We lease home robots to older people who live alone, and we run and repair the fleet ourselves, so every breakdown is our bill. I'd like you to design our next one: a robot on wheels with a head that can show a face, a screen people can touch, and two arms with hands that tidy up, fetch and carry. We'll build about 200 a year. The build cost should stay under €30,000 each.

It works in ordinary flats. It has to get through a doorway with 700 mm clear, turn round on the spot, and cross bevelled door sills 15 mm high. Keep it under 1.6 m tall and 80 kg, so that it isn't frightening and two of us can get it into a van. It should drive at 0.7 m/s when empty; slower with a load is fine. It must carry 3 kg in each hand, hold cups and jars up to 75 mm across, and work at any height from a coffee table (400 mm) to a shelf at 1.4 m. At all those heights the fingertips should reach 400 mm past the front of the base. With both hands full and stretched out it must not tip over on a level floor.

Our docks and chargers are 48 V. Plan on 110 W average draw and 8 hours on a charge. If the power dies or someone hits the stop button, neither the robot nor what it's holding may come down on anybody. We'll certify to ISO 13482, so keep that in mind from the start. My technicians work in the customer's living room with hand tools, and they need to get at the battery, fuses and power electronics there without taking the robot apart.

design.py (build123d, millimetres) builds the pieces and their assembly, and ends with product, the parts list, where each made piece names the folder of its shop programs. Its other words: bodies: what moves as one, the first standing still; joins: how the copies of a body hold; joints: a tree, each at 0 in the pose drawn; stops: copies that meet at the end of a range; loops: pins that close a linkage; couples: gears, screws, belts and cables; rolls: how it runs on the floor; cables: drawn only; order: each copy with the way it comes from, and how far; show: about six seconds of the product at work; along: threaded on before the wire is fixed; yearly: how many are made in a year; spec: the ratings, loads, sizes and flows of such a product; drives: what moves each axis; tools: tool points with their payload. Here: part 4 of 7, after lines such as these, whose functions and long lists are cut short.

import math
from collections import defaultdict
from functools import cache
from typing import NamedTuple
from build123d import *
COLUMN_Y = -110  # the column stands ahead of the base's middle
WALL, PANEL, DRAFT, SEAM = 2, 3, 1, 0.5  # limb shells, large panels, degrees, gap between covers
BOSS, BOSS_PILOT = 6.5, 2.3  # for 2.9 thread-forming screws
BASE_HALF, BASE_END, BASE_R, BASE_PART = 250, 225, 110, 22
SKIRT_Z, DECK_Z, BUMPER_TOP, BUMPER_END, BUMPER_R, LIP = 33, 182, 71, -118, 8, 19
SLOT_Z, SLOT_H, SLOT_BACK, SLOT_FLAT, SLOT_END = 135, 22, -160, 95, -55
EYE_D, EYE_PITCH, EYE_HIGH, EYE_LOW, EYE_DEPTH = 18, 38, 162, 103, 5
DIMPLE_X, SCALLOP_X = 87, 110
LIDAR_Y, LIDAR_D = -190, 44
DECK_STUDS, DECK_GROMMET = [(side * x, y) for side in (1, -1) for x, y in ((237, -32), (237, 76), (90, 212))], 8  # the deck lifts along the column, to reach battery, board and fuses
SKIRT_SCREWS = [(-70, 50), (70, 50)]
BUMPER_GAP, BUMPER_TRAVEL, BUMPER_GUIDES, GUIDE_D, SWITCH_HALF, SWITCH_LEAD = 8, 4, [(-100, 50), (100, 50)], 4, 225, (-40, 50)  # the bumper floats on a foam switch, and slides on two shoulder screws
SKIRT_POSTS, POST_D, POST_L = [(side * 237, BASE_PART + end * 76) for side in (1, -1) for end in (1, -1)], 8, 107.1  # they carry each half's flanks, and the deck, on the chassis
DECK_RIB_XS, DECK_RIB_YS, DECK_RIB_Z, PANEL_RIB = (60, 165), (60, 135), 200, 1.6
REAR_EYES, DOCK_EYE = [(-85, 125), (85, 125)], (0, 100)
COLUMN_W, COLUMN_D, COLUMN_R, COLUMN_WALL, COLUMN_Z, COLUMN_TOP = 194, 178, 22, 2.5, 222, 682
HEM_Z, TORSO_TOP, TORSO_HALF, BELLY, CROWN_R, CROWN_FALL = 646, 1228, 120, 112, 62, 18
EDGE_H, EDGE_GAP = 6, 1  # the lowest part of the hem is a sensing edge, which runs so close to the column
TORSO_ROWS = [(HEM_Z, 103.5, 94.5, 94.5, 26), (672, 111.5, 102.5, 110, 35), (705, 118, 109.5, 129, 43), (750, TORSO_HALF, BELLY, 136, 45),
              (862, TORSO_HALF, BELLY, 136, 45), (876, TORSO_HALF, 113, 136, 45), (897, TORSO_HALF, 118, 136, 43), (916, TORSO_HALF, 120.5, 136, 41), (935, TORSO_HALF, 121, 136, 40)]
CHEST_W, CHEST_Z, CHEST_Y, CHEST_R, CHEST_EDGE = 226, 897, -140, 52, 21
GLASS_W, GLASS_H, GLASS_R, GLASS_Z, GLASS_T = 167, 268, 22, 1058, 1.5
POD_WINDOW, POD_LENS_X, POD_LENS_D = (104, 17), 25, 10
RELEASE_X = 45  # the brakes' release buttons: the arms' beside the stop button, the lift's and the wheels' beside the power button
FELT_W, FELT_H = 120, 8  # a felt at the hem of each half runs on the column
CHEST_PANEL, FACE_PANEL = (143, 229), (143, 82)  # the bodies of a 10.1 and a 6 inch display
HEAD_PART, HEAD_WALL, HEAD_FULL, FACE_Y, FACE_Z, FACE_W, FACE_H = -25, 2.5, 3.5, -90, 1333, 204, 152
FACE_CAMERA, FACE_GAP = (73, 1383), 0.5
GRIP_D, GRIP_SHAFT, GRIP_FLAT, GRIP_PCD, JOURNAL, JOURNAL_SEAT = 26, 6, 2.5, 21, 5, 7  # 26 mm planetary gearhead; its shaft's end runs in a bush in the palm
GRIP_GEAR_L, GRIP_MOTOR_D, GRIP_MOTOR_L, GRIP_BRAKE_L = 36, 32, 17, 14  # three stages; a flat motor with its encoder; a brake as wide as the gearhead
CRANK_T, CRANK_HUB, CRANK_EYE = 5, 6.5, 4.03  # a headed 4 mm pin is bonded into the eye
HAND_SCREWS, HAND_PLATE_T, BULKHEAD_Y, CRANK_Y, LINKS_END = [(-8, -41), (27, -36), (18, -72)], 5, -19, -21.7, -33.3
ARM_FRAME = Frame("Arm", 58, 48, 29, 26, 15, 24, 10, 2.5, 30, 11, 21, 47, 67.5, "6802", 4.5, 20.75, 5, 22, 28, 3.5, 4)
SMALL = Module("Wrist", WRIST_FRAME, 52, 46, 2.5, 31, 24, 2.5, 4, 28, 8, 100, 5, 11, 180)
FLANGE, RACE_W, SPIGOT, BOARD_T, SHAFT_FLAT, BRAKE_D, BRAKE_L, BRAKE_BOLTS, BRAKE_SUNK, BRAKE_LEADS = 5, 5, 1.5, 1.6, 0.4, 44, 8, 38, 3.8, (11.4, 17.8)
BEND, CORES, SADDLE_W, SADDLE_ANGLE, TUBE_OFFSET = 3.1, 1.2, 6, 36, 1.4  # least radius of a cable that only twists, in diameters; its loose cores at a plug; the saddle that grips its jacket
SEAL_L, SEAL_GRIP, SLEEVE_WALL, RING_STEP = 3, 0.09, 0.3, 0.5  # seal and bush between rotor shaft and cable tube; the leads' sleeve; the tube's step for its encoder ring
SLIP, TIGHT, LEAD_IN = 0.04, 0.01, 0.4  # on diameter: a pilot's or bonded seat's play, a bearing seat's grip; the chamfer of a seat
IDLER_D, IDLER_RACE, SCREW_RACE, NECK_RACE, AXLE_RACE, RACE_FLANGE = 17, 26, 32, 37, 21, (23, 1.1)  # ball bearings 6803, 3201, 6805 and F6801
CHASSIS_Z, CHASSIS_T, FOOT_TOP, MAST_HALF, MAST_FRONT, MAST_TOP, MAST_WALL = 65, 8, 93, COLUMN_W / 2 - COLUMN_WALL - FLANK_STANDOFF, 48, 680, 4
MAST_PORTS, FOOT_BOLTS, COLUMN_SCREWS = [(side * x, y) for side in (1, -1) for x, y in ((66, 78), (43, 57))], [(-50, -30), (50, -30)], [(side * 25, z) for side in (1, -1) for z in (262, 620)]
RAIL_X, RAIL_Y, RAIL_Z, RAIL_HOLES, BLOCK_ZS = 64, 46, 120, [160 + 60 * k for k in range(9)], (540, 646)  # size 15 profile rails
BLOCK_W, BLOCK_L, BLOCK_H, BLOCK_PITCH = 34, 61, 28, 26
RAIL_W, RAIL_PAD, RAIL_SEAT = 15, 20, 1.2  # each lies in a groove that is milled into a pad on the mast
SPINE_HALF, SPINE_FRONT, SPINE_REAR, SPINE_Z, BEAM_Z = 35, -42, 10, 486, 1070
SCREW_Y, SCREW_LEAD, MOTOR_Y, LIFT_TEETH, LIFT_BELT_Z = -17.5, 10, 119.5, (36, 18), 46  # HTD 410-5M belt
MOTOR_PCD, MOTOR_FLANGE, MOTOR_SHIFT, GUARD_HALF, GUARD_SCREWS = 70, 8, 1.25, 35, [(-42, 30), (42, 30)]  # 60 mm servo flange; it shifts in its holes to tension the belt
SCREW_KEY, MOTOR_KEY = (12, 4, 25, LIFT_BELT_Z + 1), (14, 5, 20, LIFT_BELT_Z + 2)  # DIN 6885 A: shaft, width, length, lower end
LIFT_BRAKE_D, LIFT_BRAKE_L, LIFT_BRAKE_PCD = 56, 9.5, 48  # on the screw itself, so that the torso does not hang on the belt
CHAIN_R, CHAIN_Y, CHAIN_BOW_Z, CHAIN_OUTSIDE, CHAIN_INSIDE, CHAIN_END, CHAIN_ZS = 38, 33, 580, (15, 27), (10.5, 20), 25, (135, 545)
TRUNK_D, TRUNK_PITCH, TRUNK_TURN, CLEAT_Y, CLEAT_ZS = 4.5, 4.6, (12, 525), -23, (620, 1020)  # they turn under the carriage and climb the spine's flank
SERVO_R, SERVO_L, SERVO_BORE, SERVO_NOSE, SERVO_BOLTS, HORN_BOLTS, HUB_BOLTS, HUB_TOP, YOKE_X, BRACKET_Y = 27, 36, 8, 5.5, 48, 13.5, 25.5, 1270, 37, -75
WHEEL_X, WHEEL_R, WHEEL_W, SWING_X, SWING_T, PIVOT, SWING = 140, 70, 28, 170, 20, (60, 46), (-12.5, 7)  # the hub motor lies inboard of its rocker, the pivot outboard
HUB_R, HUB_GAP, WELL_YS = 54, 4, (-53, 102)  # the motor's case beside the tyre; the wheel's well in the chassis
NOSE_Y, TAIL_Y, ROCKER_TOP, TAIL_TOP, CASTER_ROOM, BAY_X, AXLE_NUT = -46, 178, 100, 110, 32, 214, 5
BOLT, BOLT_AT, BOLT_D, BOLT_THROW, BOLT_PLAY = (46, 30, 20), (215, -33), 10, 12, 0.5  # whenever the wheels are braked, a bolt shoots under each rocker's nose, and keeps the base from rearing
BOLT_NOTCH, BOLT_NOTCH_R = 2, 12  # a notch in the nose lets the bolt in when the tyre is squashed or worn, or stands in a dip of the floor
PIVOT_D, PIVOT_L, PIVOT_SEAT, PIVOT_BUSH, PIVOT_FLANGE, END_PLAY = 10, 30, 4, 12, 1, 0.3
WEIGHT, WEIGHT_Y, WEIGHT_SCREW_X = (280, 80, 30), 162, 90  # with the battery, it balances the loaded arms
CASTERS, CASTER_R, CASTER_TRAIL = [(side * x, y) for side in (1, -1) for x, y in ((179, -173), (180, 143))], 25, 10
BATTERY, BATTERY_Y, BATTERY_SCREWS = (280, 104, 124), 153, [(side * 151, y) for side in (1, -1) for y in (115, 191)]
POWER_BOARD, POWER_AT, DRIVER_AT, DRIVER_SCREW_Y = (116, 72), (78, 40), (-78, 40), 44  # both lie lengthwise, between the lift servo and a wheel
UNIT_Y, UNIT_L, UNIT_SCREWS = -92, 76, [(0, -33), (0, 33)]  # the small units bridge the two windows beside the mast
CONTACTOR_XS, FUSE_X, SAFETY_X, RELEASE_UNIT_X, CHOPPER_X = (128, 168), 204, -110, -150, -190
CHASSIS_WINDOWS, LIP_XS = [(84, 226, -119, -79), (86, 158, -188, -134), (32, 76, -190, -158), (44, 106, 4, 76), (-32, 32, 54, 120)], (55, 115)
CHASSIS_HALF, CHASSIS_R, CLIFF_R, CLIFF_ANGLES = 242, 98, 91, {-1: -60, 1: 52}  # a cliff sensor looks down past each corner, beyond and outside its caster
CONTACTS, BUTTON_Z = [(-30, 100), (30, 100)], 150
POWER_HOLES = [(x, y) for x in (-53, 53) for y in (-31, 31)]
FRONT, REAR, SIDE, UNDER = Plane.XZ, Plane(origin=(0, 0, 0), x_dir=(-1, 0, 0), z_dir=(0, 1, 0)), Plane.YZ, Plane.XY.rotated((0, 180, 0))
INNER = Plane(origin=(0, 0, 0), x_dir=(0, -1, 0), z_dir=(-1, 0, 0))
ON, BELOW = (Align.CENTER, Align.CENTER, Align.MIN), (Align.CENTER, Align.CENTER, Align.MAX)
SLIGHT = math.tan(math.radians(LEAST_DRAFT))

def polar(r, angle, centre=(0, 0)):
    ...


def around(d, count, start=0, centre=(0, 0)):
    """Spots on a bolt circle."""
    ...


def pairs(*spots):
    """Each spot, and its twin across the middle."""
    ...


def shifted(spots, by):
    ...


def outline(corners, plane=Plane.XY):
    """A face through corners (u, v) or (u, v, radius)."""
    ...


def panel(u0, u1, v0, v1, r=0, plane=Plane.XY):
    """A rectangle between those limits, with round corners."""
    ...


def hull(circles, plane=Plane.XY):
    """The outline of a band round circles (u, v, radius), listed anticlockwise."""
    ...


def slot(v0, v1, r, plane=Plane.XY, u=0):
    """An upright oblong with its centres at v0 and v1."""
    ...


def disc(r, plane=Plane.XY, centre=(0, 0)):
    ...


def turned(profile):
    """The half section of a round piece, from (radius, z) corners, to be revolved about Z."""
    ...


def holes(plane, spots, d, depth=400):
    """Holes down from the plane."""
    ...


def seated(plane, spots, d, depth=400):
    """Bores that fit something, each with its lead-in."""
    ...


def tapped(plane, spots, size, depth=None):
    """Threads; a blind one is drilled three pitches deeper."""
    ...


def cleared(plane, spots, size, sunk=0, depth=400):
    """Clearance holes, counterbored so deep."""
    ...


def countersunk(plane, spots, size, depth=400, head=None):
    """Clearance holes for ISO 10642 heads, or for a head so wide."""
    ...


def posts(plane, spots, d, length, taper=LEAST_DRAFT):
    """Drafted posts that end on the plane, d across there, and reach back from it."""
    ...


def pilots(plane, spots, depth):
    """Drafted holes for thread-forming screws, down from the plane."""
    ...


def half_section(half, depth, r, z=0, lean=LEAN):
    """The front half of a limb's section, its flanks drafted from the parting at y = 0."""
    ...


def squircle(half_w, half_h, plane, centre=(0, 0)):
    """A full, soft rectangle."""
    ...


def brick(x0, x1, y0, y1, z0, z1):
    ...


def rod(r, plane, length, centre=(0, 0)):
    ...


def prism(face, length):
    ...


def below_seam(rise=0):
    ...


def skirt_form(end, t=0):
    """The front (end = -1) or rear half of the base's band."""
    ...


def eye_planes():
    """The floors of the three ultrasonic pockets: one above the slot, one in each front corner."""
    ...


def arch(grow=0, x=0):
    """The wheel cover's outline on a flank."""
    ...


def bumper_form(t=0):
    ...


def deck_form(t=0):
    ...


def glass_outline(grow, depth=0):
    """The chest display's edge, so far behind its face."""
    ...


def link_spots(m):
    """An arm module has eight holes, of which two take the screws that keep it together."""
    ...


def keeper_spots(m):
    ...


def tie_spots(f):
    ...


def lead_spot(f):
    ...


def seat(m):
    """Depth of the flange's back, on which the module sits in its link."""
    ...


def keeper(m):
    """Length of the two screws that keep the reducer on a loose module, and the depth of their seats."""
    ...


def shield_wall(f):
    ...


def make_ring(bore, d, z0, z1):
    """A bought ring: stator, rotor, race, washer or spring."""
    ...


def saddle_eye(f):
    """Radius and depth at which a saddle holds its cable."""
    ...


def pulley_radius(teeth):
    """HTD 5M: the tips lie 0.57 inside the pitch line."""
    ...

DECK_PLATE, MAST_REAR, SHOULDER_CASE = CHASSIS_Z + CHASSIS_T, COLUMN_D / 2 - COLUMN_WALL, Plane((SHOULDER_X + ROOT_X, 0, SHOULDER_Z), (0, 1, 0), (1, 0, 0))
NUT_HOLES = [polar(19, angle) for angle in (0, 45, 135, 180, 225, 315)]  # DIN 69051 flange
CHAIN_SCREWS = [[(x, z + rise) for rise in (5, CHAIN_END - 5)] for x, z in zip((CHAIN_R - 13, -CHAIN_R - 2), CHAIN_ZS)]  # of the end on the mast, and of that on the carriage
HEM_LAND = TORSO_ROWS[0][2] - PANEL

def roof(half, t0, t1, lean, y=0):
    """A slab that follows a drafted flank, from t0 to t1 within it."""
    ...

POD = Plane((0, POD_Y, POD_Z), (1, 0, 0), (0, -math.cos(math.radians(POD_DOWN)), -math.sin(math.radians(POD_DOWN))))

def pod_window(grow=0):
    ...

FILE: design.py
def skirt_notches(end):
    """The wheel covers' arches, the opening within the lip on which the deck sits, and the lidar's way through the slot's floor."""
    opening = Pos(0, BASE_PART) * Rot(0, 0, 90 + 90 * end) * prism(half_section(BASE_HALF - LIP, BASE_END - end * BASE_PART - LIP, BASE_R - LIP, DECK_Z - 8, SLIGHT), 15)
    lidar = outline([(side * (LIDAR_D / 2 + x), y) for side in (1, -1) for x, y in ((2, LIDAR_Y - LIDAR_D / 2 - 2), (6, 0))[::side]], Plane.XY.offset(118))
    return [prism(arch(0, -260), 520), opening] + [prism(lidar, SLOT_Z + SLOT_H / 2 - 1.5 - 118)] * (end < 0)


def skirt_blank(end):
    """As it leaves the mould, before the holes across the pull are drilled."""
    face = (FRONT if end < 0 else REAR).offset(BASE_END)
    with BuildPart() as skirt:
        add(skirt_form(end))
        add([skirt_form(end, PANEL), *skirt_notches(end)], mode=Mode.SUBTRACT)
        cleared(face, SKIRT_SCREWS, 4, depth=4)
        if end < 0:
            holes(face, BUMPER_GUIDES, 8.5, 4)
            holes(face, [SWITCH_LEAD], 4, 4)
            holes(eye_planes()[0].offset(1), pairs((EYE_PITCH / 2, 0)), EYE_D, 5)
            with Locations([face * Pos(side * DIMPLE_X, EYE_LOW, 12.2) for side in (1, -1)]):
                Sphere(14, mode=Mode.SUBTRACT)
            with Locations([face * Pos(side * SCALLOP_X, SLOT_Z + SLOT_H / 2 - 11, 42) for side in (1, -1)]):
                scallops = Sphere(45.8, mode=Mode.PRIVATE)
            add(scallops & brick(-200, 200, -240, -200, SLOT_Z, DECK_Z), mode=Mode.SUBTRACT)
        else:
            holes(face, CONTACTS + [DOCK_EYE], 16.3, 4)  # M16 charging contacts and dock receiver
            holes(face, [(x + side * EYE_PITCH / 2, z) for x, z in REAR_EYES for side in (1, -1)], EYE_D, 4)
            holes(face, [(x, BUTTON_Z) for x in (-RELEASE_X, 0, RELEASE_X)], 19.3, 4)  # 19 mm panel buttons
    return skirt.part


def in_half(end, spots):
    return [(x, y) for x, y in spots if end * (y - BASE_PART) > 0]


def make_skirt(end):
    with BuildPart() as skirt:
        add(skirt_blank(end))
        holes(Plane.XY.offset(DECK_Z + 3), in_half(end, DECK_STUDS), DECK_GROMMET, 7)
        cleared(Plane.XY.offset(DECK_Z + 3), in_half(end, SKIRT_POSTS), 4, depth=7)
        for plane in eye_planes()[1:] if end < 0 else []:
            holes(plane.offset(9), pairs((EYE_PITCH / 2, 0)), EYE_D, 14)
    return skirt.part


def make_skirt_post():
    with BuildPart() as post:
        Cylinder(POST_D / 2, POST_L, align=ON)
        for end in (UNDER, Plane.XY.offset(POST_L)):
            tapped(end, [(0, 0)], 4, 9)
    return post.part


BUMPER_POSTS = REAR.offset(PANEL - BASE_END - BUMPER_TRAVEL)  # they stop on the chassis


def bumper_ends():
    """What the round upper corners of its two ends leave free."""
    corner = lambda r: outline([(BUMPER_END - 2 * BUMPER_R, SKIRT_Z), (BUMPER_END, SKIRT_Z), (BUMPER_END, BUMPER_TOP + 1, r), (BUMPER_END - 2 * BUMPER_R, BUMPER_TOP + 1)], SIDE.offset(-300))
    return prism(corner(0), 600) - prism(corner(BUMPER_R), 600)


def make_bumper():
    with BuildPart() as bumper:
        add(bumper_form())
        chamfer(bumper.faces().sort_by(Axis.Z)[-1].edges().filter_by(lambda e: e.center().Y < BUMPER_END - 1), 1.5)
        add([bumper_form(PANEL - 0.2), bumper_ends()], mode=Mode.SUBTRACT)
        add(posts(BUMPER_POSTS, BUMPER_GUIDES, 7.5, PANEL + BUMPER_GAP - BUMPER_TRAVEL + 1))
        holes(BUMPER_POSTS, BUMPER_GUIDES, 4, 7)  # heat-set inserts
    return bumper.part


def deck_ribs():
    runs = [(side * x, side * x, -170 if x > COLUMN_W / 2 + 20 else 20, BASE_END) for x in DECK_RIB_XS for side in (1, -1)] + [(-BASE_HALF, BASE_HALF, y, y) for y in DECK_RIB_YS]
    ends = [(DECK_RIB_Z + rise, PANEL_RIB / 2 + SLIGHT * rise) for rise in (0, 20)]
    return [Solid.make_loft([panel(x0 - t, x1 + t, y0 - t, y1 + t, 0, Plane.XY.offset(z)).outer_wire() for z, t in ends], True) & deck_form(PANEL / 2) for x0, x1, y0, y1 in runs]


def make_deck():
    under = UNDER.offset(SEAM - DECK_Z)
    with BuildPart() as deck:
        add(deck_form())
        add(deck_form(PANEL), mode=Mode.SUBTRACT)
        add(below_seam(SEAM), mode=Mode.SUBTRACT)
        add(deck_ribs())
        add((posts(under, DECK_STUDS, BOSS - 0.5, 36) & deck_form(PANEL / 2)) - below_seam())
        pilots(under, DECK_STUDS, 19)
    return deck.part


def make_wheel_cover():
    with BuildPart() as cover:
        add(prism(arch(-0.4, 230), 30) & roof(BASE_HALF, 0.3, PANEL + 1, SLIGHT, BASE_PART))
        add(prism(arch(4, 230), 30) & roof(BASE_HALF, PANEL + 0.1, PANEL + 1.6, SLIGHT, BASE_PART))
        add([prism(arch(-2.5, 230), 30) & roof(BASE_HALF, PANEL, 9, SLIGHT, BASE_PART), brick(0, 300, -99, 200, -20, SKIRT_Z)], mode=Mode.SUBTRACT)
    return cover.part


COLUMN_AT, CHASSIS_END, CHASSIS_FLAT = (0, COLUMN_Y), BASE_END - PANEL, BASE_END - PANEL - 2.5 * CHASSIS_T
SWING_OUT = SWING_X + SWING_T
BLOCK_IN, BLOCK_OUT = SWING_OUT + PIVOT_FLANGE, SWING_OUT - PIVOT_SEAT + PIVOT_L - PIVOT_FLANGE - END_PLAY
PIVOT_BOLTS, WEIGHT_SCREWS = [((BLOCK_IN + BLOCK_OUT) / 2, PIVOT[0] + dy) for dy in (-14, 14)], pairs((WEIGHT_SCREW_X, WEIGHT_Y))
CLIFF_AT = {end: polar(CLIFF_R, angle, (CHASSIS_HALF - CHASSIS_R, end * (CHASSIS_FLAT - CHASSIS_R))) for end, angle in CLIFF_ANGLES.items()}
MOTOR_BOLTS = around(MOTOR_PCD, 4, 45, (0, COLUMN_Y + MOTOR_Y))
LIDAR_BOLTS, DRIVER_BOLTS = shifted(pairs((18, 0)), (0, LIDAR_Y)), shifted([(0, -DRIVER_SCREW_Y), (0, DRIVER_SCREW_Y)], DRIVER_AT)
POWER_BOLTS = shifted([(-v, u) for u, v in POWER_HOLES], POWER_AT)
UNIT_BOLTS = {x: shifted(UNIT_SCREWS, (x, UNIT_Y)) for x in (*CONTACTOR_XS, FUSE_X, SAFETY_X, RELEASE_UNIT_X, CHOPPER_X)}
BOLT_SCREWS = [(-16, -10), (16, 10)]
BOLT_BOLTS = [(side * (BOLT_AT[0] - u), BOLT_AT[1] - side * v) for side in (1, -1) for u, v in BOLT_SCREWS]
CHASSIS_THREADS = {3: POWER_BOLTS + pairs(*CLIFF_AT.values()), 4: DRIVER_BOLTS + sum(UNIT_BOLTS.values(), []) + BOLT_BOLTS + shifted(GUARD_SCREWS, COLUMN_AT), 6: BATTERY_SCREWS}


def make_chassis():
    """Laser-cut steel, bent down at the front and the rear; thick, to keep the mast stiff and the robot on its wheels with both arms loaded."""
    top, t, flat = Plane.XY.offset(DECK_PLATE), CHASSIS_T, CHASSIS_FLAT
    inner, outer, tyre, (caster_x, caster_y), (front, rear) = SWING_X - 2, SWING_OUT + 1, WHEEL_X - WHEEL_W / 2 - 4, CASTERS[1], WELL_YS
    bay = [(outer, 4, 3), (BAY_X, 4, 5), (BAY_X, 37, 5), (outer, 37, 3)]
    wheel_well = [(tyre, front, 6), (inner, front, 6), (inner, NOSE_Y + 16, 3), (outer, NOSE_Y + 16, 3), *bay, (outer, caster_y, 0), (inner, caster_y, 0), (inner, rear, 3), (tyre, rear, 6)]
    with BuildPart() as chassis:
        extrude(panel(-CHASSIS_HALF, CHASSIS_HALF, -flat, flat, CHASSIS_R, top), -t)
        for side in (1, -1):
            extrude(outline([(side * x, y, r) for x, y, r in wheel_well], top), -t, mode=Mode.SUBTRACT)
        for end in (1, -1):
            bend = [(flat, DECK_PLATE), (CHASSIS_END, DECK_PLATE, 2.5 * t), (CHASSIS_END, SKIRT_Z + 2), (CHASSIS_END - t, SKIRT_Z + 2), (CHASSIS_END - t, CHASSIS_Z, 1.5 * t), (flat, CHASSIS_Z)]
            for x0, x1 in [(-LIP_XS[1], LIP_XS[1])] if end > 0 else [LIP_XS, (-LIP_XS[1], -LIP_XS[0])]:
                extrude(outline([(end * c[0], *c[1:]) for c in bend], SIDE.offset(x0)), x1 - x0, dir=(1, 0, 0))
        holes(top, pairs((caster_x, caster_y)), 2 * CASTER_ROOM)
        for x0, x1, y0, y1 in CHASSIS_WINDOWS:
            for span in sorted({(x0, x1), (-x1, -x0)}):
                extrude(panel(*span, y0, y1, 10, top), -t, mode=Mode.SUBTRACT)
        holes(top, [(0, COLUMN_Y + SCREW_Y)], LIFT_BRAKE_D + 2)
        extrude(slot(COLUMN_Y + MOTOR_Y - MOTOR_SHIFT, COLUMN_Y + MOTOR_Y + MOTOR_SHIFT, 25.3, top), -t, mode=Mode.SUBTRACT)
        countersunk(top, WEIGHT_SCREWS, 8)
        cleared(top, shifted(MAST_PORTS + FOOT_BOLTS, COLUMN_AT), 8)
        cleared(top, CASTERS[::2], 10)
        cleared(top, pairs(*PIVOT_BOLTS), 6)
        holes(top, MOTOR_BOLTS, 5 + 2 * MOTOR_SHIFT)
        cleared(top, LIDAR_BOLTS + SKIRT_POSTS, 4)
        for size, spots in CHASSIS_THREADS.items():
            tapped(top, spots, size)
        holes(FRONT.offset(CHASSIS_END), BUMPER_GUIDES, GUIDE_D + 0.2, t)
        for face in (FRONT, REAR):
            holes(face.offset(CHASSIS_END), SKIRT_SCREWS, 4, t)
    return chassis.part


def make_belt_guard():
    """Shuts the lift's belt in under the chassis."""
    front, rear, top = SCREW_Y - GUARD_HALF, MOTOR_Y + GUARD_HALF + 0.5, Plane.XY.offset(CHASSIS_Z)
    plan = lambda t: outline([(t - GUARD_HALF, front + t, GUARD_HALF - 1 - t), (GUARD_HALF - t, front + t, GUARD_HALF - 1 - t), (GUARD_HALF - t, rear - t, 8 - t), (t - GUARD_HALF, rear - t, 8 - t)], top)
    with BuildPart() as guard:
        extrude(plan(0), SKIRT_Z - CHASSIS_Z)
        fillet(guard.faces().sort_by(Axis.Z)[0].edges(), 3)
        extrude(hull([(*spot, 7) for spot in GUARD_SCREWS], top), -PANEL)
        extrude(plan(WALL), SKIRT_Z + WALL - CHASSIS_Z, mode=Mode.SUBTRACT)
        cleared(top, GUARD_SCREWS, 4)
    return guard.part


def make_counterweight():
    top = Plane.XY.offset(CHASSIS_Z)
    with BuildPart() as weight:
        extrude(panel(-WEIGHT[0] / 2, WEIGHT[0] / 2, WEIGHT_Y - WEIGHT[1] / 2, WEIGHT_Y + WEIGHT[1] / 2, 0, top), -WEIGHT[2])
        tapped(top, WEIGHT_SCREWS, 8, 15)
    return weight.part


def make_pivot_block():
    """Hangs under the chassis: the lower the pivot, the less driving and braking unload the wheel."""
    face = SIDE.offset(BLOCK_OUT)
    with BuildPart() as block:
        extrude(outline([(PIVOT[0] - 21, SKIRT_Z, 12), (PIVOT[0] + 21, SKIRT_Z, 12), (PIVOT[0] + 21, CHASSIS_Z), (PIVOT[0] - 21, CHASSIS_Z)], face), BLOCK_IN - BLOCK_OUT)
        seated(face, [PIVOT], PIVOT_BUSH)
        seated(INNER.offset(-BLOCK_IN), [(-PIVOT[0], PIVOT[1])], PIVOT_BUSH)
        tapped(Plane.XY.offset(CHASSIS_Z), PIVOT_BOLTS, 6, 14)
    return block.part


def resting(reach, angle):
    """Height of an arm's stop, so far from the pivot, that meets the chassis after this swing."""
    a = math.radians(angle)
    return PIVOT[1] + (DECK_PLATE - PIVOT[1] + reach * math.sin(a)) / math.cos(a)


NOSE_Z, TAIL_Z = resting(PIVOT[0] - NOSE_Y, SWING[1]), resting(TAIL_Y - PIVOT[0], -SWING[0])
BOLT_Z = NOSE_Z - BOLT_PLAY - BOLT_D / 2 - DECK_PLATE


def make_wheel_arm():
    """The rocker: drive wheel ahead of the pivot, caster behind it. Its nose and its tail stop on the chassis."""
    face, nose, tail, (caster_x, caster_y) = SIDE.offset(SWING_OUT), NOSE_Z, TAIL_Z, CASTERS[1]
    belly = [(-6, nose, 6), (4, WHEEL_R - 12, 14), (PIVOT[0] - 8, SKIRT_Z, 13), (PIVOT[0] + 10, SKIRT_Z, 13), (PIVOT[0] + 40, CHASSIS_Z, 10), (caster_y + 18, CHASSIS_Z), (caster_y + 18, tail, 6)]
    with BuildPart() as arm:
        extrude(outline([(NOSE_Y, nose), *belly, (TAIL_Y, tail), (TAIL_Y, TAIL_TOP, 4), (caster_y + 8, TAIL_TOP, 10), (caster_y - 8, ROCKER_TOP, 10), (NOSE_Y, ROCKER_TOP, 8)], face), -SWING_T)
        extrude(panel(48, 122, 74, 90, 7, face), -SWING_T, mode=Mode.SUBTRACT)
        extrude(disc(BOLT_NOTCH_R, face, (BOLT_AT[1], nose + BOLT_NOTCH - BOLT_NOTCH_R)), -SWING_T, mode=Mode.SUBTRACT)
        tapped(face, [PIVOT], 8)
        for plane, y in ((face, PIVOT[0]), (INNER.offset(-SWING_X), -PIVOT[0])):
            holes(plane, [(y, PIVOT[1])], PIVOT_D, PIVOT_SEAT)  # the pivot's shoulder bears here, not its thread; both faces, so that one piece serves both sides
        extrude(slot(WHEEL_R - 2, WHEEL_R + 2, 5, face, BASE_PART), -SWING_T, mode=Mode.SUBTRACT)  # the flats of the hub motor's axle
        tapped(UNDER.offset(-CHASSIS_Z), [(-caster_x, caster_y)], 10, 25)
        holes(Plane.XY.offset(ROCKER_TOP), [(SWING_X + SWING_T / 2, PIVOT[0])], 3, 11)  # the motor's cable is clamped over the pivot
    return arm.part


def make_power_board():
    with BuildPart() as board:
        extrude(panel(-POWER_BOARD[0] / 2, POWER_BOARD[0] / 2, -POWER_BOARD[1] / 2, POWER_BOARD[1] / 2), BOARD_T)
        holes(Plane.XY.offset(BOARD_T), POWER_HOLES, 3.2)
    return board.part


# ---------------------------------------------------------------- bought parts, to their catalogue sizes
CAP_HEADS = {2: 3.8, 2.5: 4.5, 3: 5.5, 4: 7, 5: 8.5, 6: 10, 8: 13}


def fastener(head, d, length, key, top):
    with BuildPart() as screw:
        revolve(turned([(0, -length), (d / 2, -length), *head, (0, top)]), Axis.Z)
        if key:
            with BuildSketch(Plane.XY.offset(top)):
                RegularPolygon(key / 2, 6, major_radius=False)
            extrude(amount=-0.4 * d, mode=Mode.SUBTRACT)
    return screw.part


def make_cap_screw(d, length):
    return fastener([(d / 2, 0), (CAP_HEADS[d] / 2, 0), (CAP_HEADS[d] / 2, d)], d, length, 0.8 * d, d)


def make_button_screw(d, length):
    return fastener([(d / 2, 0), (0.95 * d, 0), (0.95 * d, 0.15 * d), (0.45 * d, 0.55 * d)], d, length, 0.6 * d, 0.55 * d)


def make_flat_screw(d, length):
    return fastener([(d / 2, -0.62 * d), (1.12 * d, 0)], d, length, 0.62 * d, 0)


def make_set_screw(d, length):
    return fastener([(d / 2, 0)], d, length, 0.5 * d, 0)


def make_tapping_screw(d, length):
    with BuildPart() as screw:
        revolve(turned([(0, -length), (0.3, -length), (d / 2, 2.3 - length), (d / 2, 0), (2.75, 0), (2.75, 1.4), (1.8, 2.4), (0, 2.4)]), Axis.Z)
    return screw.part


def make_flat_tapping_screw(d, length):
    with BuildPart() as screw:
        revolve(turned([(0, -length), (0.3, -length), (d / 2, 2.3 - length), (d / 2, d / 2 - 2.75), (2.75, 0), (0, 0)]), Axis.Z)
    return screw.part


def make_shoulder_screw(d, length, thread, reach):
    """The origin is the shoulder that seats."""
    return fastener([(thread / 2, 0), (d / 2 - 0.02, 0), (d / 2 - 0.02, length), (0.8 * d, length), (0.8 * d, length + 0.7 * d)], thread, reach, thread / 2 + 1, length + 0.7 * d)


def make_nut(d, across_flats, height, collar=0):
    """collar: the height of a lock nut's nylon ring."""
    with BuildPart() as nut:
        with BuildSketch():
            RegularPolygon(across_flats / 2, 6, major_radius=False)
            Circle(d / 2, mode=Mode.SUBTRACT)
        extrude(amount=height)
        if collar:
            add(make_ring(d, 0.85 * across_flats, height, height + collar))
    return nut.part


def make_dowel(d, length):
    with BuildPart() as pin:
        Cylinder(d / 2, length, align=ON)
        chamfer(pin.edges().filter_by(GeomType.CIRCLE), 0.3)
    return pin.part


def make_knurled_pin(d, length):
    with BuildPart() as pin:
        add(make_dowel(d, length))
        with Locations((0, 0, length)), PolarLocations(d / 2, 8):
            Box(0.25, 0.25, 3, rotation=(0, 0, 45), align=BELOW, mode=Mode.SUBTRACT)
    return pin.part


def make_key(shaft, width, length, z):
    """As it lies in its shaft, toward +x."""
    return prism(slot(z + width / 2, z + length - width / 2, width / 2, SIDE.offset((shaft - width - 1) / 2)), width)


def make_ball_stud():
    """A thread-forming shank, and a ball that snaps behind a grommet."""
    with BuildPart() as stud:
        revolve(turned([(0, -9.5), (0.3, -9.5), (1.45, -7.2), (1.45, 0), (2, 0), (2, PANEL + 1.3), (2.6, PANEL + 1.9), (2.6, PANEL + 2.8), (1.2, PANEL + 4.5), (0, PANEL + 4.5)]), Axis.Z)
    return stud.part


def make_race(bore, d, width, outer, flanged=False):
    r, rim = (bore + 0.32 * (d - bore)) / 2 + 0.03 * outer, d / 2 if outer else bore / 2
    with BuildPart() as ring:
        revolve(turned([(rim, 0), (r, 0), (r, width / 2 - 1), (r - 0.7, width / 2), (r, width / 2 + 1), (r, width), (rim, width)]), Axis.Z)
        if flanged:
            add(make_ring(d - 1, RACE_FLANGE[0], 0, RACE_FLANGE[1]))
    return ring.part


def make_bush(bore, d, length, flange=0, across=0):
    """It sits in a wall whose face is z = 0."""
    with BuildPart() as bush:
        add(make_ring(bore, d, -length, 0))
        if flange:
            add(make_ring(bore, across, 0, flange))
    return bush.part


def make_standoff(d, across_flats, length):
    with BuildPart() as standoff:
        add(make_nut(d, across_flats, length))
        add(rod(d / 2, Plane.XY.offset(3 * d), length - 6 * d))
    return standoff.part


def make_stud_standoff(d, across_flats, length):
    """It stands on z = 0, with its stud below."""
    with BuildPart() as standoff:
        add(make_nut(d, across_flats, length))
        add(rod(d / 2, Plane.XY.offset(-2 * d), length - d))
    return standoff.part


def make_grommet(hole, t):
    """It sits in a wall whose face is z = 0."""
    bore, r = hole / 2 - 2, (hole + SLIP) / 2
    with BuildPart() as grommet:
        revolve(turned([(bore, -t), (r, -t), (r, 0), (r + 1.5, 0), (r + 1.5, 1.2), (bore + 0.6, 1.2), (bore, 0.6)]), Axis.Z)
    return grommet.part


def make_chain_end(fixed):
    """An end of the energy chain, with the comb that grips its cables."""
    (high, wide), x, z = CHAIN_OUTSIDE, CHAIN_R if fixed else -CHAIN_R, CHAIN_ZS[not fixed]
    y0, y1, reach = CHAIN_Y - wide / 2, CHAIN_Y + wide / 2, 1.5 * TRUNK_PITCH
    with BuildPart() as end:
        add(brick(x - high / 2, x + high / 2, *((y0, MAST_FRONT) if fixed else (SPINE_REAR + 8, y1)), z, z + CHAIN_END))
        extrude(slot(CHAIN_Y - reach, CHAIN_Y + reach, TRUNK_D / 2, Plane.XY.offset(z), x), CHAIN_END, mode=Mode.SUBTRACT)
        if fixed:
            add(brick(x - 18, x - high / 2, MAST_FRONT - 4, MAST_FRONT, z, z + CHAIN_END))
            cleared(FRONT.offset(4 - MAST_FRONT), CHAIN_SCREWS[0], 3)
        else:
            holes(FRONT.offset(-SPINE_REAR - 8), CHAIN_SCREWS[1], 3, 5)
    return end.part


def make_energy_chain():
    """With its fixed end."""
    band = lambda grow: slot(0, CHAIN_BOW_Z, CHAIN_R + grow, FRONT.offset(-CHAIN_Y))
    with BuildPart() as chain:
        for (high, wide), mode in ((CHAIN_OUTSIDE, Mode.ADD), (CHAIN_INSIDE, Mode.SUBTRACT)):
            extrude(band(high / 2) - band(-high / 2), wide / 2, both=True, mode=mode)
        add([brick(x, x + 99, 0, 99, -99, z + CHAIN_END) for x, z in zip((0, -99), CHAIN_ZS)], mode=Mode.SUBTRACT)
        add(make_chain_end(True))
    return chain.part


def make_cable_cleat(d, first, last):
    """Screwed down at the origin; its cables run along y, from first to last along x."""
    with BuildPart() as cleat:
        extrude(panel(-4, last + d / 2 + 1.5, -5, 5, 2), d + 2.5)
        cleared(Plane.XY.offset(d + 2.5), [(0, 0)], 3, d - 2.5)
        add(prism(hull([(x, d / 2 + 0.75, d / 2) for x in (first, last)], FRONT.offset(-6)), 12) if last > first else rod(d / 2, FRONT.offset(-6), 12, (first, d / 2 + 0.75)), mode=Mode.SUBTRACT)
    return cleat.part


def make_rocker_bolt():
    """The solenoid's case; its bolt points to +x."""
    with BuildPart() as case:
        add(make_box(BOLT, clear=BOLT_SCREWS, screw=4))
        holes(SIDE.offset(BOLT[0] / 2), [(0, BOLT_Z)], BOLT_D + 0.05, 34)
    return case.part


def make_bolt_pin():
    return SIDE.offset(BOLT[0] / 2 - 34).location * Pos(0, BOLT_Z) * make_dowel(BOLT_D, 34)


def make_bumper_switch():
    with BuildPart() as foam:
        add((bumper_form(PANEL - 0.2) - skirt_form(-1)) & brick(-SWITCH_HALF, SWITCH_HALF, -300, 0, SKIRT_Z + 2, BUMPER_TOP - 2))
        holes(FRONT.offset(BASE_END + 20), SKIRT_SCREWS + BUMPER_GUIDES, 10, 30)
    return foam.part


def make_sensing_edge():
    """Half of the hem's rim."""
    (_, half, depth, _, r), z = TORSO_ROWS[0], HEM_Z - EDGE_H
    with BuildPart() as edge:
        extrude(half_section(half, depth, r, z), EDGE_H, dir=(0, 0, 1))
        extrude(panel(-COLUMN_W / 2 - EDGE_GAP, COLUMN_W / 2 + EDGE_GAP, -COLUMN_D / 2 - EDGE_GAP, 50, COLUMN_R + EDGE_GAP, Plane.XY.offset(z)), EDGE_H, mode=Mode.SUBTRACT)
        chamfer(edge.faces().sort_by(Axis.Z)[0].edges().filter_by(lambda e: e.center().Y < -1), 1)
    return edge.part

def make_box(size, threads=(), clear=(), screw=3, r=2):
    """A cased unit that stands on z = 0, with tapped holes in its underside or holes right through."""
    with BuildPart() as box:
        extrude(panel(-size[0] / 2, size[0] / 2, -size[1] / 2, size[1] / 2, r), size[2])
        if threads:
            holes(UNDER, threads, screw, 8)
        if clear:
            cleared(Plane.XY.offset(size[2]), clear, screw, max(size[2] - 4, 0))
    return box.part


def make_servo_case():
    with BuildPart() as case:
        add(make_ring(SERVO_BORE, 2 * SERVO_R, -SERVO_L, 0))
        holes(Plane.XY, [(0, 0)], 25.1, 8)
        holes(Plane.XY, around(SERVO_BOLTS, 4, 45), 3, 7)
    return case.part


def make_servo_output():
    with BuildPart() as output:
        add(make_ring(SERVO_BORE, 25, -7.9, SERVO_NOSE))
        holes(Plane.XY.offset(SERVO_NOSE), around(HORN_BOLTS, 3) + around(HORN_BOLTS + 4, 3, 60), 3, 7)
    return output.part


def make_gripper_motor():
    """Gearhead, motor and brake."""
    with BuildPart() as motor:
        Cylinder(GRIP_D / 2, GRIP_GEAR_L + GRIP_MOTOR_L + GRIP_BRAKE_L, align=BELOW)
        add(rod(GRIP_MOTOR_D / 2, UNDER.offset(GRIP_GEAR_L), GRIP_MOTOR_L))
        holes(Plane.XY, [(0, 0)], GRIP_SHAFT + 0.05, 8)
        holes(Plane.XY, around(GRIP_PCD, 4), 2.5, 6)
    return motor.part


def make_gripper_shaft():
    """z = 0 is the shoulder at which its flats begin."""
    r, root, end = (JOURNAL - SLIP / 2) / 2, CRANK_Y - BULKHEAD_Y - 10.9, CRANK_Y - LINKS_END + 6.5
    with BuildPart() as shaft:
        revolve(turned([(0, root), (GRIP_SHAFT / 2, root), (GRIP_SHAFT / 2, CRANK_T), (r, CRANK_T), (r, end - 0.4), (r - 0.4, end), (0, end)]), Axis.Z)
        add([brick(-4, 4, *sorted((side * GRIP_FLAT, side * 4)), 0, end) for side in (1, -1)], mode=Mode.SUBTRACT)
    return shaft.part


def make_clevis_pin():
    with BuildPart() as pin:
        revolve(turned([(0, 0), (1.7, 0), (2, 0.3), (2, 10), (3, 10), (3, 11), (0, 11)]), Axis.Z)
    return pin.part


def rail_flank(play=0):
    """From the rail's foot to its head, with the balls' groove."""
    return [(RAIL_W / 2 + play - inset, -rise) for inset, rise in ((0, 4.3 * bool(play)), (0, 6), (2, 7.5), (2, 9.5), (0, 11), (0, RAIL_W + 2 * play))]


def make_rail():
    with BuildPart() as rail:
        extrude(outline(rail_flank() + [(-x, y) for x, y in rail_flank()[::-1]], Plane.XY.offset(RAIL_Z)), MAST_TOP - RAIL_Z, dir=(0, 0, 1))
        cleared(FRONT.offset(RAIL_W), [(0, z) for z in RAIL_HOLES], 4, 5.3)
    return rail.part


def make_rail_block():
    with BuildPart() as block:
        half = [(BLOCK_W / 2, -BLOCK_H), (BLOCK_W / 2, -4.3), *rail_flank(0.05)]
        extrude(outline(half + [(-x, y) for x, y in half[::-1]]), BLOCK_L / 2, both=True)
        holes(FRONT.offset(BLOCK_H), block_spots(), 4, 5)
    return block.part


def block_spots():
    return pairs((BLOCK_PITCH / 2, -BLOCK_PITCH / 2), (BLOCK_PITCH / 2, BLOCK_PITCH / 2))


def make_ball_screw():
    end = LIFT_BELT_Z - 9
    with BuildPart() as screw:
        revolve(turned([(0, end), (6, end), (6, FOOT_TOP), (8, FOOT_TOP), (8, end + 520), (0, end + 520)]), Axis.Z)
        add(make_key(*SCREW_KEY), mode=Mode.SUBTRACT)
    return screw.part


def make_ball_nut():
    with BuildPart() as nut:
        extrude(disc(24) & panel(-25, 25, -20, 20), 10)
        add(rod(14, Plane.XY, 57))
        holes(Plane.XY.offset(57), [(0, 0)], 16.1)
        cleared(Plane.XY.offset(10), NUT_HOLES, 5)
    return nut.part


def make_lift_brake():
    """Bolted under the mast's foot, in a hole of the chassis."""
    low = DECK_PLATE - LIFT_BRAKE_L
    with BuildPart() as brake:
        revolve(turned([(19.5, DECK_PLATE), (LIFT_BRAKE_D / 2, DECK_PLATE), (LIFT_BRAKE_D / 2, low), (9.5, low), (9.5, DECK_PLATE - 3), (19.5, DECK_PLATE - 3)]), Axis.Z)
        countersunk(UNDER.offset(-low), around(LIFT_BRAKE_PCD, 3, 90), 3)
    return brake.part


def make_lift_brake_disc():
    """Its keyed hub is the spacer between the pulley and the bearing."""
    bore, width = SCREW_KEY[:2]
    with BuildPart() as friction:
        add([make_ring(bore + SLIP / 2, 18, LIFT_BELT_Z + 17, FOOT_TOP - 16), make_ring(17, 38, DECK_PLATE - 2.8, DECK_PLATE - 0.3)])
        add(brick(0, (bore + width) / 2 - 0.2, -width / 2 - TIGHT, width / 2 + TIGHT, 0, FOOT_TOP), mode=Mode.SUBTRACT)
    return friction.part


def make_lift_pulley(teeth, key, hubs, set_screw=0):
    """hubs: radius and height of each step; set_screw: the height of its thread."""
    bore, width = key[:2]
    with BuildPart() as pulley:
        with BuildSketch():
            Circle(pulley_radius(teeth))
            with PolarLocations(pulley_radius(teeth) - 0.55, teeth):
                Circle(1.65, mode=Mode.SUBTRACT)
        extrude(amount=16)
        add([rod(pulley_radius(teeth) + 3, Plane.XY.offset(z), 1) for z in (-1, 16)] + [rod(r, Plane.XY, height) for r, height in hubs])
        holes(Plane.XY.offset(50), [(0, 0)], bore + SLIP / 2)
        add(brick(0, (bore + width) / 2 - 0.2, -width / 2 - TIGHT, width / 2 + TIGHT, -2, 50), mode=Mode.SUBTRACT)
        if set_screw:
            holes(INNER.offset(15), [(0, set_screw)], 4, 15)
    return pulley.part


def make_lift_belt():
    with BuildPart() as belt:
        for grow, mode in ((1.7, Mode.ADD), (0, Mode.SUBTRACT)):
            extrude(hull([(0, y, pulley_radius(teeth) + grow) for y, teeth in zip((SCREW_Y, MOTOR_Y), LIFT_TEETH)], Plane.XY.offset(LIFT_BELT_Z + 0.5)), 15, mode=mode)
    return belt.part


def make_lift_motor():
    with BuildPart() as motor:
        extrude(panel(-30, 30, -30, 30, 4), 125)
        for x, y in around(MOTOR_PCD + 14, 4, 45):
            extrude(panel(x - 10, x + 10, y - 10, y + 10, 5, Plane.XY.offset(MOTOR_FLANGE)), 125, mode=Mode.SUBTRACT)
        add(rod(25, UNDER, 3))
        holes(UNDER.offset(3), [(0, 0)], 14.05, 30)
        cleared(Plane.XY.offset(MOTOR_FLANGE), around(MOTOR_PCD, 4, 45), 5)
    return motor.part


def make_lift_motor_shaft():
    with BuildPart() as shaft:
        add(rod(7, Plane.XY.offset(DECK_PLATE - 30), 56.9))
        add(make_key(*MOTOR_KEY), mode=Mode.SUBTRACT)
    return shaft.part


def make_hub_axle():
    """The hub motor's axle and stator; z runs inward from the wheel arm's inner face."""
    with BuildPart() as axle:
        revolve(turned([(0, -SWING_T - AXLE_NUT - 0.5), (5, -SWING_T - AXLE_NUT - 0.5), (5, 0), (10, 0), (10, 9), (48, 9), (48, 39), (0, 39)]), Axis.Z)
        extrude(slot(-2, 2, 4.98), 0.5 - SWING_T)
    return axle.part


def make_hub_wheel():
    """The motor's case, with a crowned tyre on its inboard end."""
    z = SWING_X - WHEEL_X - WHEEL_W / 2
    case = [(0, z + WHEEL_W), (0, 39.1), (48.5, 39.1), (48.5, 8.9), (10.05, 8.9), (10.05, HUB_GAP), (HUB_R - 4, HUB_GAP), (HUB_R, HUB_GAP + 4), (HUB_R, z)]
    with BuildPart() as wheel:
        revolve(turned([*case, (WHEEL_R - 7, z), (WHEEL_R, z + 6, 14), (WHEEL_R, z + WHEEL_W - 6, 14), (WHEEL_R - 7, z + WHEEL_W)]), Axis.Z)
    return wheel.part


def make_caster_stem():
    with BuildPart() as stem:
        revolve(turned([(0, CHASSIS_Z - 11), (9, CHASSIS_Z - 11), (9, CHASSIS_Z - 9), (5, CHASSIS_Z - 9), (5, CHASSIS_Z - 4), (16, CHASSIS_Z - 4), (16, CHASSIS_Z), (5, CHASSIS_Z), (5, DECK_PLATE + 14), (0, DECK_PLATE + 14)]), Axis.Z)
    return stem.part


def make_caster_fork():
    with BuildPart() as fork:
        extrude(hull([(CASTER_TRAIL, CASTER_R + 1, 11), (0, CHASSIS_Z - 18, 13.9)], SIDE), 25, both=True)
        chamfer(fork.edges().filter_by(lambda e: abs(e.center().X) > 1), 1.8)
        add(brick(-16.2, 16.2, -50, 50, 0, CHASSIS_Z - 8.95), mode=Mode.SUBTRACT)
        add([rod(20, Plane.XY.offset(CHASSIS_Z - 8.95), 4.9), rod(4, SIDE.offset(-18), 36, (CASTER_TRAIL, CASTER_R))])
        holes(Plane.XY.offset(CHASSIS_Z), [(0, 0)], 10.1, 10)
    return fork.part


def make_caster_wheel():
    with BuildPart() as wheel:
        revolve(turned([(4.05, -16), (CASTER_R - 4, -16), (CASTER_R, -12.5, 8), (CASTER_R, 12.5, 8), (CASTER_R - 4, 16), (4.05, 16)]), Axis.Z)
    return wheel.part


def make_battery():
    with BuildPart() as battery:
        add(make_box(BATTERY, r=8))
        extrude(panel(-159, 159, -46, 46, 4), 4)
        cleared(Plane.XY.offset(4), shifted(BATTERY_SCREWS, (0, -BATTERY_Y)), 6)
    return battery.part


def make_lidar():
    with BuildPart() as lidar:
        add(make_box((50, 50, 44), r=6))
        add(rod(LIDAR_D / 2, Plane.XY, SLOT_Z + SLOT_H / 2 - 1.5 - DECK_PLATE))
        holes(UNDER, pairs((18, 0)), 4, 8)
    return lidar.part


def make_cliff_sensor():
    """Screwed down by its heel; its eye overhangs toward +x."""
    with BuildPart() as sensor:
        extrude(panel(-4, 18, -7, 7, 2), 10)
        cleared(Plane.XY.offset(10), [(0, 0)], 3, 6)
        holes(UNDER, [(-13, 0)], 6, 1)
    return sensor.part


def make_sonar():
    with BuildPart() as sonar:
        extrude(panel(-27, 27, -9.5, 9.5, 2, Plane.XY.offset(-PANEL - 0.05)), -5)
        add([rod(EYE_D / 2 - 0.05, Plane.XY.offset(-PANEL - 5), PANEL + 5.5, spot) for spot in pairs((EYE_PITCH / 2, 0))])
    return sonar.part


def make_panel_part(hole, head, height, body):
    """A button or contact in a panel whose outer face is z = 0."""
    edge = min(height / 2, 3)
    with BuildPart() as part:
        revolve(turned([(0, -body), (hole / 2, -body), (hole / 2, 0), (head / 2, 0), (head / 2, height - edge), (head / 2 - edge, height), (0, height)]), Axis.Z)
    return part.part


def make_hem_felt():
    with BuildPart() as felt:
        extrude(panel(-FELT_W / 2, FELT_W / 2, HEM_Z, HEM_Z + FELT_H, 0, FRONT.offset(COLUMN_D / 2)), HEM_LAND - COLUMN_D / 2)
    return felt.part


def make_chest_display():
    with BuildPart() as display:
        extrude(glass_outline(0), -GLASS_T)
        extrude(panel(-CHEST_PANEL[0] / 2, CHEST_PANEL[0] / 2, GLASS_Z - CHEST_PANEL[1] / 2, GLASS_Z + CHEST_PANEL[1] / 2, 2, FRONT.offset(-CHEST_Y)), -7)
    return display.part


def make_face_display():
    face = FRONT.offset(-FACE_Y)
    with BuildPart() as display:
        extrude(squircle(FACE_W / 2, FACE_H / 2, face, (0, FACE_Z)), GLASS_T, dir=(0, 1, 0))
        extrude(panel(-FACE_PANEL[0] / 2, FACE_PANEL[0] / 2, 1286, 1286 + FACE_PANEL[1], 2, face), -6)
        holes(face, [FACE_CAMERA], 8.1)
    return display.part


def make_face_camera():
    with BuildPart() as camera:
        add([rod(4, FRONT.offset(-FACE_Y - 4), 3.8, FACE_CAMERA), rod(5.5, FRONT.offset(-FACE_Y - 9), 5, FACE_CAMERA)])
    return camera.part


def make_depth_camera():
    with BuildPart() as camera:
        extrude(panel(-53, 53, -10.5, 10.5, 3, POD.offset(-2.5)), -20)
        extrude(pod_window(), -3)
        holes(POD, pairs((POD_LENS_X, 0)), POD_LENS_D, 1)
    return camera.part


# ---------------------------------------------------------------- putting it together
PLACES, BODIES, ORDER, SHIELDS, SHOULDER_ENDS = defaultdict(list), defaultdict(list, base=[]), [], {}, {}
JOINS, JOINTS, COUPLES, LOOPS, DRIVES, STOPS, TOOLS, CABLES, WHEELS = ([] for _ in range(9))
X, Y, Z = Vector(1, 0, 0), Vector(0, 1, 0), Vector(0, 0, 1)
HERE, HALF_TURN = Location(), Rot(0, 0, 180)


def numbers(vector):
    return [round(v, 5) for v in vector]


class Link:
    """A body and the frame in which its pieces are drawn."""

    def __init__(self, body, frame=HERE):
        self.body, self.frame = body, frame.location if isinstance(frame, Plane) else frame

    def at(self, place, body=None):
        return Link(body or self.body, self.frame * (place.location if isinstance(place, Plane) else place))

    def point(self, *p):
        return numbers((self.frame * Pos(*p)).position)

    def way(self, v):
        return numbers((self.frame * Pos(Vector(v))).position - self.frame.position)

    def copy(self, piece, place=HERE):
        PLACES[piece].append(self.at(place).frame)
        BODIES[self.body].append(name := f"{piece}-{len(PLACES[piece])}")
        return name

    def via(self, *points, heading=None):
        """Points on a cable's way."""
        return [(self.body, Vector(self.point(*p)), heading and Vector(self.way(heading))) for p in points]


class Bench:
    """Steps of assembly; a bench with a name is built aside and then put in as one."""

    def __init__(self, name=None):
        self.name, self.steps = name, [] if name else ORDER

    def step(self, copies, link, way, travel):
        """way is where the copies come from, or a list of moves from their place outward."""
        motion = {"path": [link.way(move) for move in way]} if isinstance(way, list) else {"from": link.way(way), "travel": travel}
        self.steps.append({"put": copies, **(motion if self.steps else {})})

    def fit(self, link, piece, way=Z, travel=60, place=HERE, **joins):
        name = link.copy(piece, place)
        self.step([name], link, way, travel)
        JOINS.extend([name, other, how] for how, others in joins.items() for other in ([others] if isinstance(others, str) else others))
        return name

    def each(self, link, piece, plane, spots, travel=None, **joins):
        """Screws or the like, each along the plane's normal."""
        names = [link.at(plane).copy(piece, Pos(*spot)) for spot in spots]
        self.step(names, link.at(plane), Z, travel or float(piece.rpartition("x")[2]) + 8)
        JOINS.extend([name, other, how] for how, other in joins.items() for name in names)
        return names

    def cover(self, link, piece, plane, spots, bed, travel=15):
        """A white cover, whose pegs go into rubber bushes."""
        return self.fit(link, piece, plane.z_dir, travel, press=self.each(link, "Peg bush", plane, spots, 20, press=bed))

    def panel_part(self, link, piece, nut, plane, spots):
        """A button or contact, and its nut behind the shell."""
        self.each(link, piece, plane, spots, 40)
        self.step([link.at(plane).copy(nut, Pos(*spot, -PANEL) * Rot(180, 0, 0)) for spot in spots], link.at(plane), -Z, 40)

    def bearing(self, size, outer, inner, way=Z, travel=20, seat=None, shaft=None):
        rings = [outer.copy(f"Bearing {size} outer"), outer.at(HERE, inner).copy(f"Bearing {size} inner")]
        self.step(rings, outer, way, travel)
        JOINS.extend([ring, other, "press"] for ring, other in zip(rings, (seat, shaft)) if other)
        return rings

    def take(self, bench, link, way, travel):
        ORDER.append({"group": bench.name, "steps": bench.steps})
        self.step(["@" + bench.name], link, way, travel)


def hinge(name, on, moves, link, axis=Z, at=(0, 0, 0), span=None, **words):
    JOINTS.append({"name": name, "type": "hinge", "on": on, "moves": moves, "at": link.point(*at), "axis": link.way(axis), **({"range": list(span)} if span else {}), **words})


def cable(d, stops, finish="black rubber"):
    """Where a stop has no heading, the cable runs from the stop before toward the one after."""
    stops = [stop for k, stop in enumerate(stops) if not k or (stop[1] - stops[k - 1][1]).length > 0.3]
    headings = [heading or stops[min(k + 1, len(stops) - 1)][1] - stops[max(k - 1, 0)][1] for k, (_, _, heading) in enumerate(stops)]
    CABLES.append({"d": d, "finish": finish, "through": [[body, numbers(point), numbers(heading.normalized())] for (body, point, _), heading in zip(stops, headings)]})


def bent(corners, r):
    """Straight runs from corner to corner, and arcs of that radius round them."""
    runs = [(b[1] - a[1]).normalized() for a, b in zip(corners, corners[1:])]
    stops = [(*corners[0][:2], runs[0])]
    for (body, point, _), before, after in zip(corners[1:], runs, runs[1:]):
        turn = math.acos(max(-1, min(1, before.dot(after))))
        if turn > 0.01:
            inward, start, count = (after - before * before.dot(after)).normalized(), point - before * (r * math.tan(turn / 2)), math.ceil(turn / 0.8)
            for a in (turn * k / count for k in range(count + 1)):
                stops.append((body, start + before * (r * math.sin(a)) + inward * (r - r * math.cos(a)), before * math.cos(a) + inward * math.sin(a)))
    return stops + [(*corners[-1][:2], runs[-1])]


def lay(d, corners, finish="black rubber"):
    cable(d, bent(corners, BEND * d), finish)


def joint_module(name, m, case, output, follows=None):
    """Builds one module aside. case and output are links with their origin in the output face; the joint `follows` turns the output about its z."""
    f, bench, rotor, kind, size = m.frame, Bench(name), case.at(HERE, name + " rotor"), m.name + " ", m.frame.name + " "
    housing = bench.fit(case, kind + "housing")
    front = bench.bearing(f.bearing, case.at(Pos(0, 0, -f.race_z - f.race_w)), rotor.body, -Z, 40, seat=housing)
    stator = bench.fit(case, kind + "stator", -Z, 35, glue=housing)
    spindle = Bench(name + " spindle")
    shaft = spindle.fit(rotor, size + "rotor shaft")
    magnets = spindle.fit(rotor, kind + "rotor", -Z, 50, glue=shaft)
    spindle.fit(rotor, size + "shaft seal", Z, 10, press=shaft)
    spindle.fit(rotor, size + "tube bush", -Z, 10, press=shaft)
    bench.take(spindle, case, -Z, 50)
    JOINS.append([front[1], shaft, "press"])
    bench.bearing(f.bearing, case.at(Pos(0, 0, SPIGOT - f.end - f.race_w)), rotor.body, -Z, 30, shaft=shaft)
    bench.fit(case, size + "wave washer", -Z, 25, Pos(0, 0, SPIGOT - f.end - f.race_w - 0.6))
    shield = bench.fit(case, size + "end shield", -Z, 30)
    bench.fit(case, size + "lead bush", -Z, 25, Pos(*lead_spot(f)), press=shield)
    if f is ARM_FRAME:
        brake = [case.copy("Brake magnet"), rotor.copy("Brake disc")]
        bench.step(brake, case, -Z, 30)
        JOINS.append([brake[1], shaft, "press"])
        bench.each(case, "Cap screw M2.5x8", UNDER.offset(BRAKE_L - BRAKE_SUNK - shield_wall(f)), around(BRAKE_BOLTS, 2), 25)
        cable(2, case.via(*((-BRAKE_LEADS[0], BRAKE_LEADS[1], -z) for z in (BRAKE_L - shield_wall(f), f.board)), heading=-Z))
    bench.fit(rotor, size + "rotor encoder ring", -Z, 20, press=shaft)
    reducer = [case.copy(kind + "output bearing outer"), output.copy(kind + "output bearing inner"), case.copy(kind + "circular spline"), output.copy(kind + "flexspline"), rotor.copy(kind + "wave generator")]
    bench.step(reducer, case, Z, 30)
    JOINS.append([reducer[4], shaft, "press"])
    bench.each(case, f"Cap screw M{m.bolt}x{keeper(m)[0]}", Plane.XY.offset(-keeper(m)[1]), keeper_spots(m))
    tube = bench.fit(output, size + "cable tube", -Z, 75, press=reducer[1])
    bench.fit(output, size + "output encoder ring", -Z, 15, glue=tube)
    board = bench.fit(case, size + "driver board", -Z, 15, UNDER.offset(f.board))
    bench.fit(case, size + "board liner", -Z, 10, UNDER.offset(f.board), press=board)
    bench.each(case, f"Cap screw M{f.tie}x{f.tie_l}", UNDER.offset(f.board + BOARD_T), tie_spots(f))
    cable(f.lead - 2 * SLEEVE_WALL - 0.2, case.via((*lead_spot(f), -f.stack_z - m.stack - f.heads), (*lead_spot(f), -f.board), heading=-Z))
    hinge(rotor.body, case.body, rotor.body, case)
    SHIELDS[name] = shield
    joint, sense = follows or (name, 1)
    COUPLES.append({"follows": rotor.body, "drive": joint, "ratio": -m.ratio * sense, "between": [reducer[4], reducer[3]], "unit": True})
    DRIVES.append({"joint": name, "by": [stator, magnets], "rated": m.rated, "peak": m.peak, "speed": m.speed, "brake": f is ARM_FRAME})
    return bench


def mount_module(bench, name, m, case, output, follows=None):
    """Sets a module into its ring from the output's side, and bolts it there."""
    bench.take(joint_module(name, m, case, output, follows), case, Z, m.frame.board)
    bench.each(case, "Cap screw M2.5x20" if m is SMALL else f"Cap screw M{m.bolt}x25", Plane.XY.offset(-4 if m is SMALL else -8), link_spots(m))


def socket(m, case, angle, reach=5):
    """Into one of a driver board's ports, whose mouths face the rim."""
    return case.via(*((*polar(m.frame.body / 2 + r, angle), -m.frame.board - BOARD_T - 1.2) for r in (reach, -1.5)))


def saddle(bench, name, m, case, angle, port, reach, way=None, entry=(X, 6)):
    """Bonds a saddle to a module, and lays the cores from it to a port. Gives the jacket's end and its first corner, so far back; way is 1 where it comes anticlockwise."""
    (r, z), seat, toward = saddle_eye(m.frame), case.at(Rot(0, 0, angle)), 1 if (port - angle) % 360 < 180 else -1
    way, end = way or toward, SADDLE_W / 2
    bench.fit(seat, m.frame.name + " cable saddle", *entry, glue=SHIELDS[name])
    tail = [(r, way * (end + 1.5), z)] if way == toward else [(r, way * (end + 4), z), (r + 8, way * (end + 4), z), (r + 8, -way * end, z + 4)]
    lay(CORES, seat.via((r, way * (end - 1), z), *tail) + socket(m, case, port))
    return seat.via((r, way * end, z), (r, -way * reach, z))


def through_module(bench, name, m, case, port, way, entry=(X, 6)):
    """From a saddle beside that port, in a bow over the board, into the tube. The joint twists the whole length from here to the next module's saddle."""
    (r, z), angle = saddle_eye(m.frame), port - way * SADDLE_ANGLE
    return saddle(bench, name, m, case, angle, port, r / math.tan(math.radians(SADDLE_ANGLE)), entry=entry) + case.via((0, -math.copysign(TUBE_OFFSET, math.sin(math.radians(angle))), z))
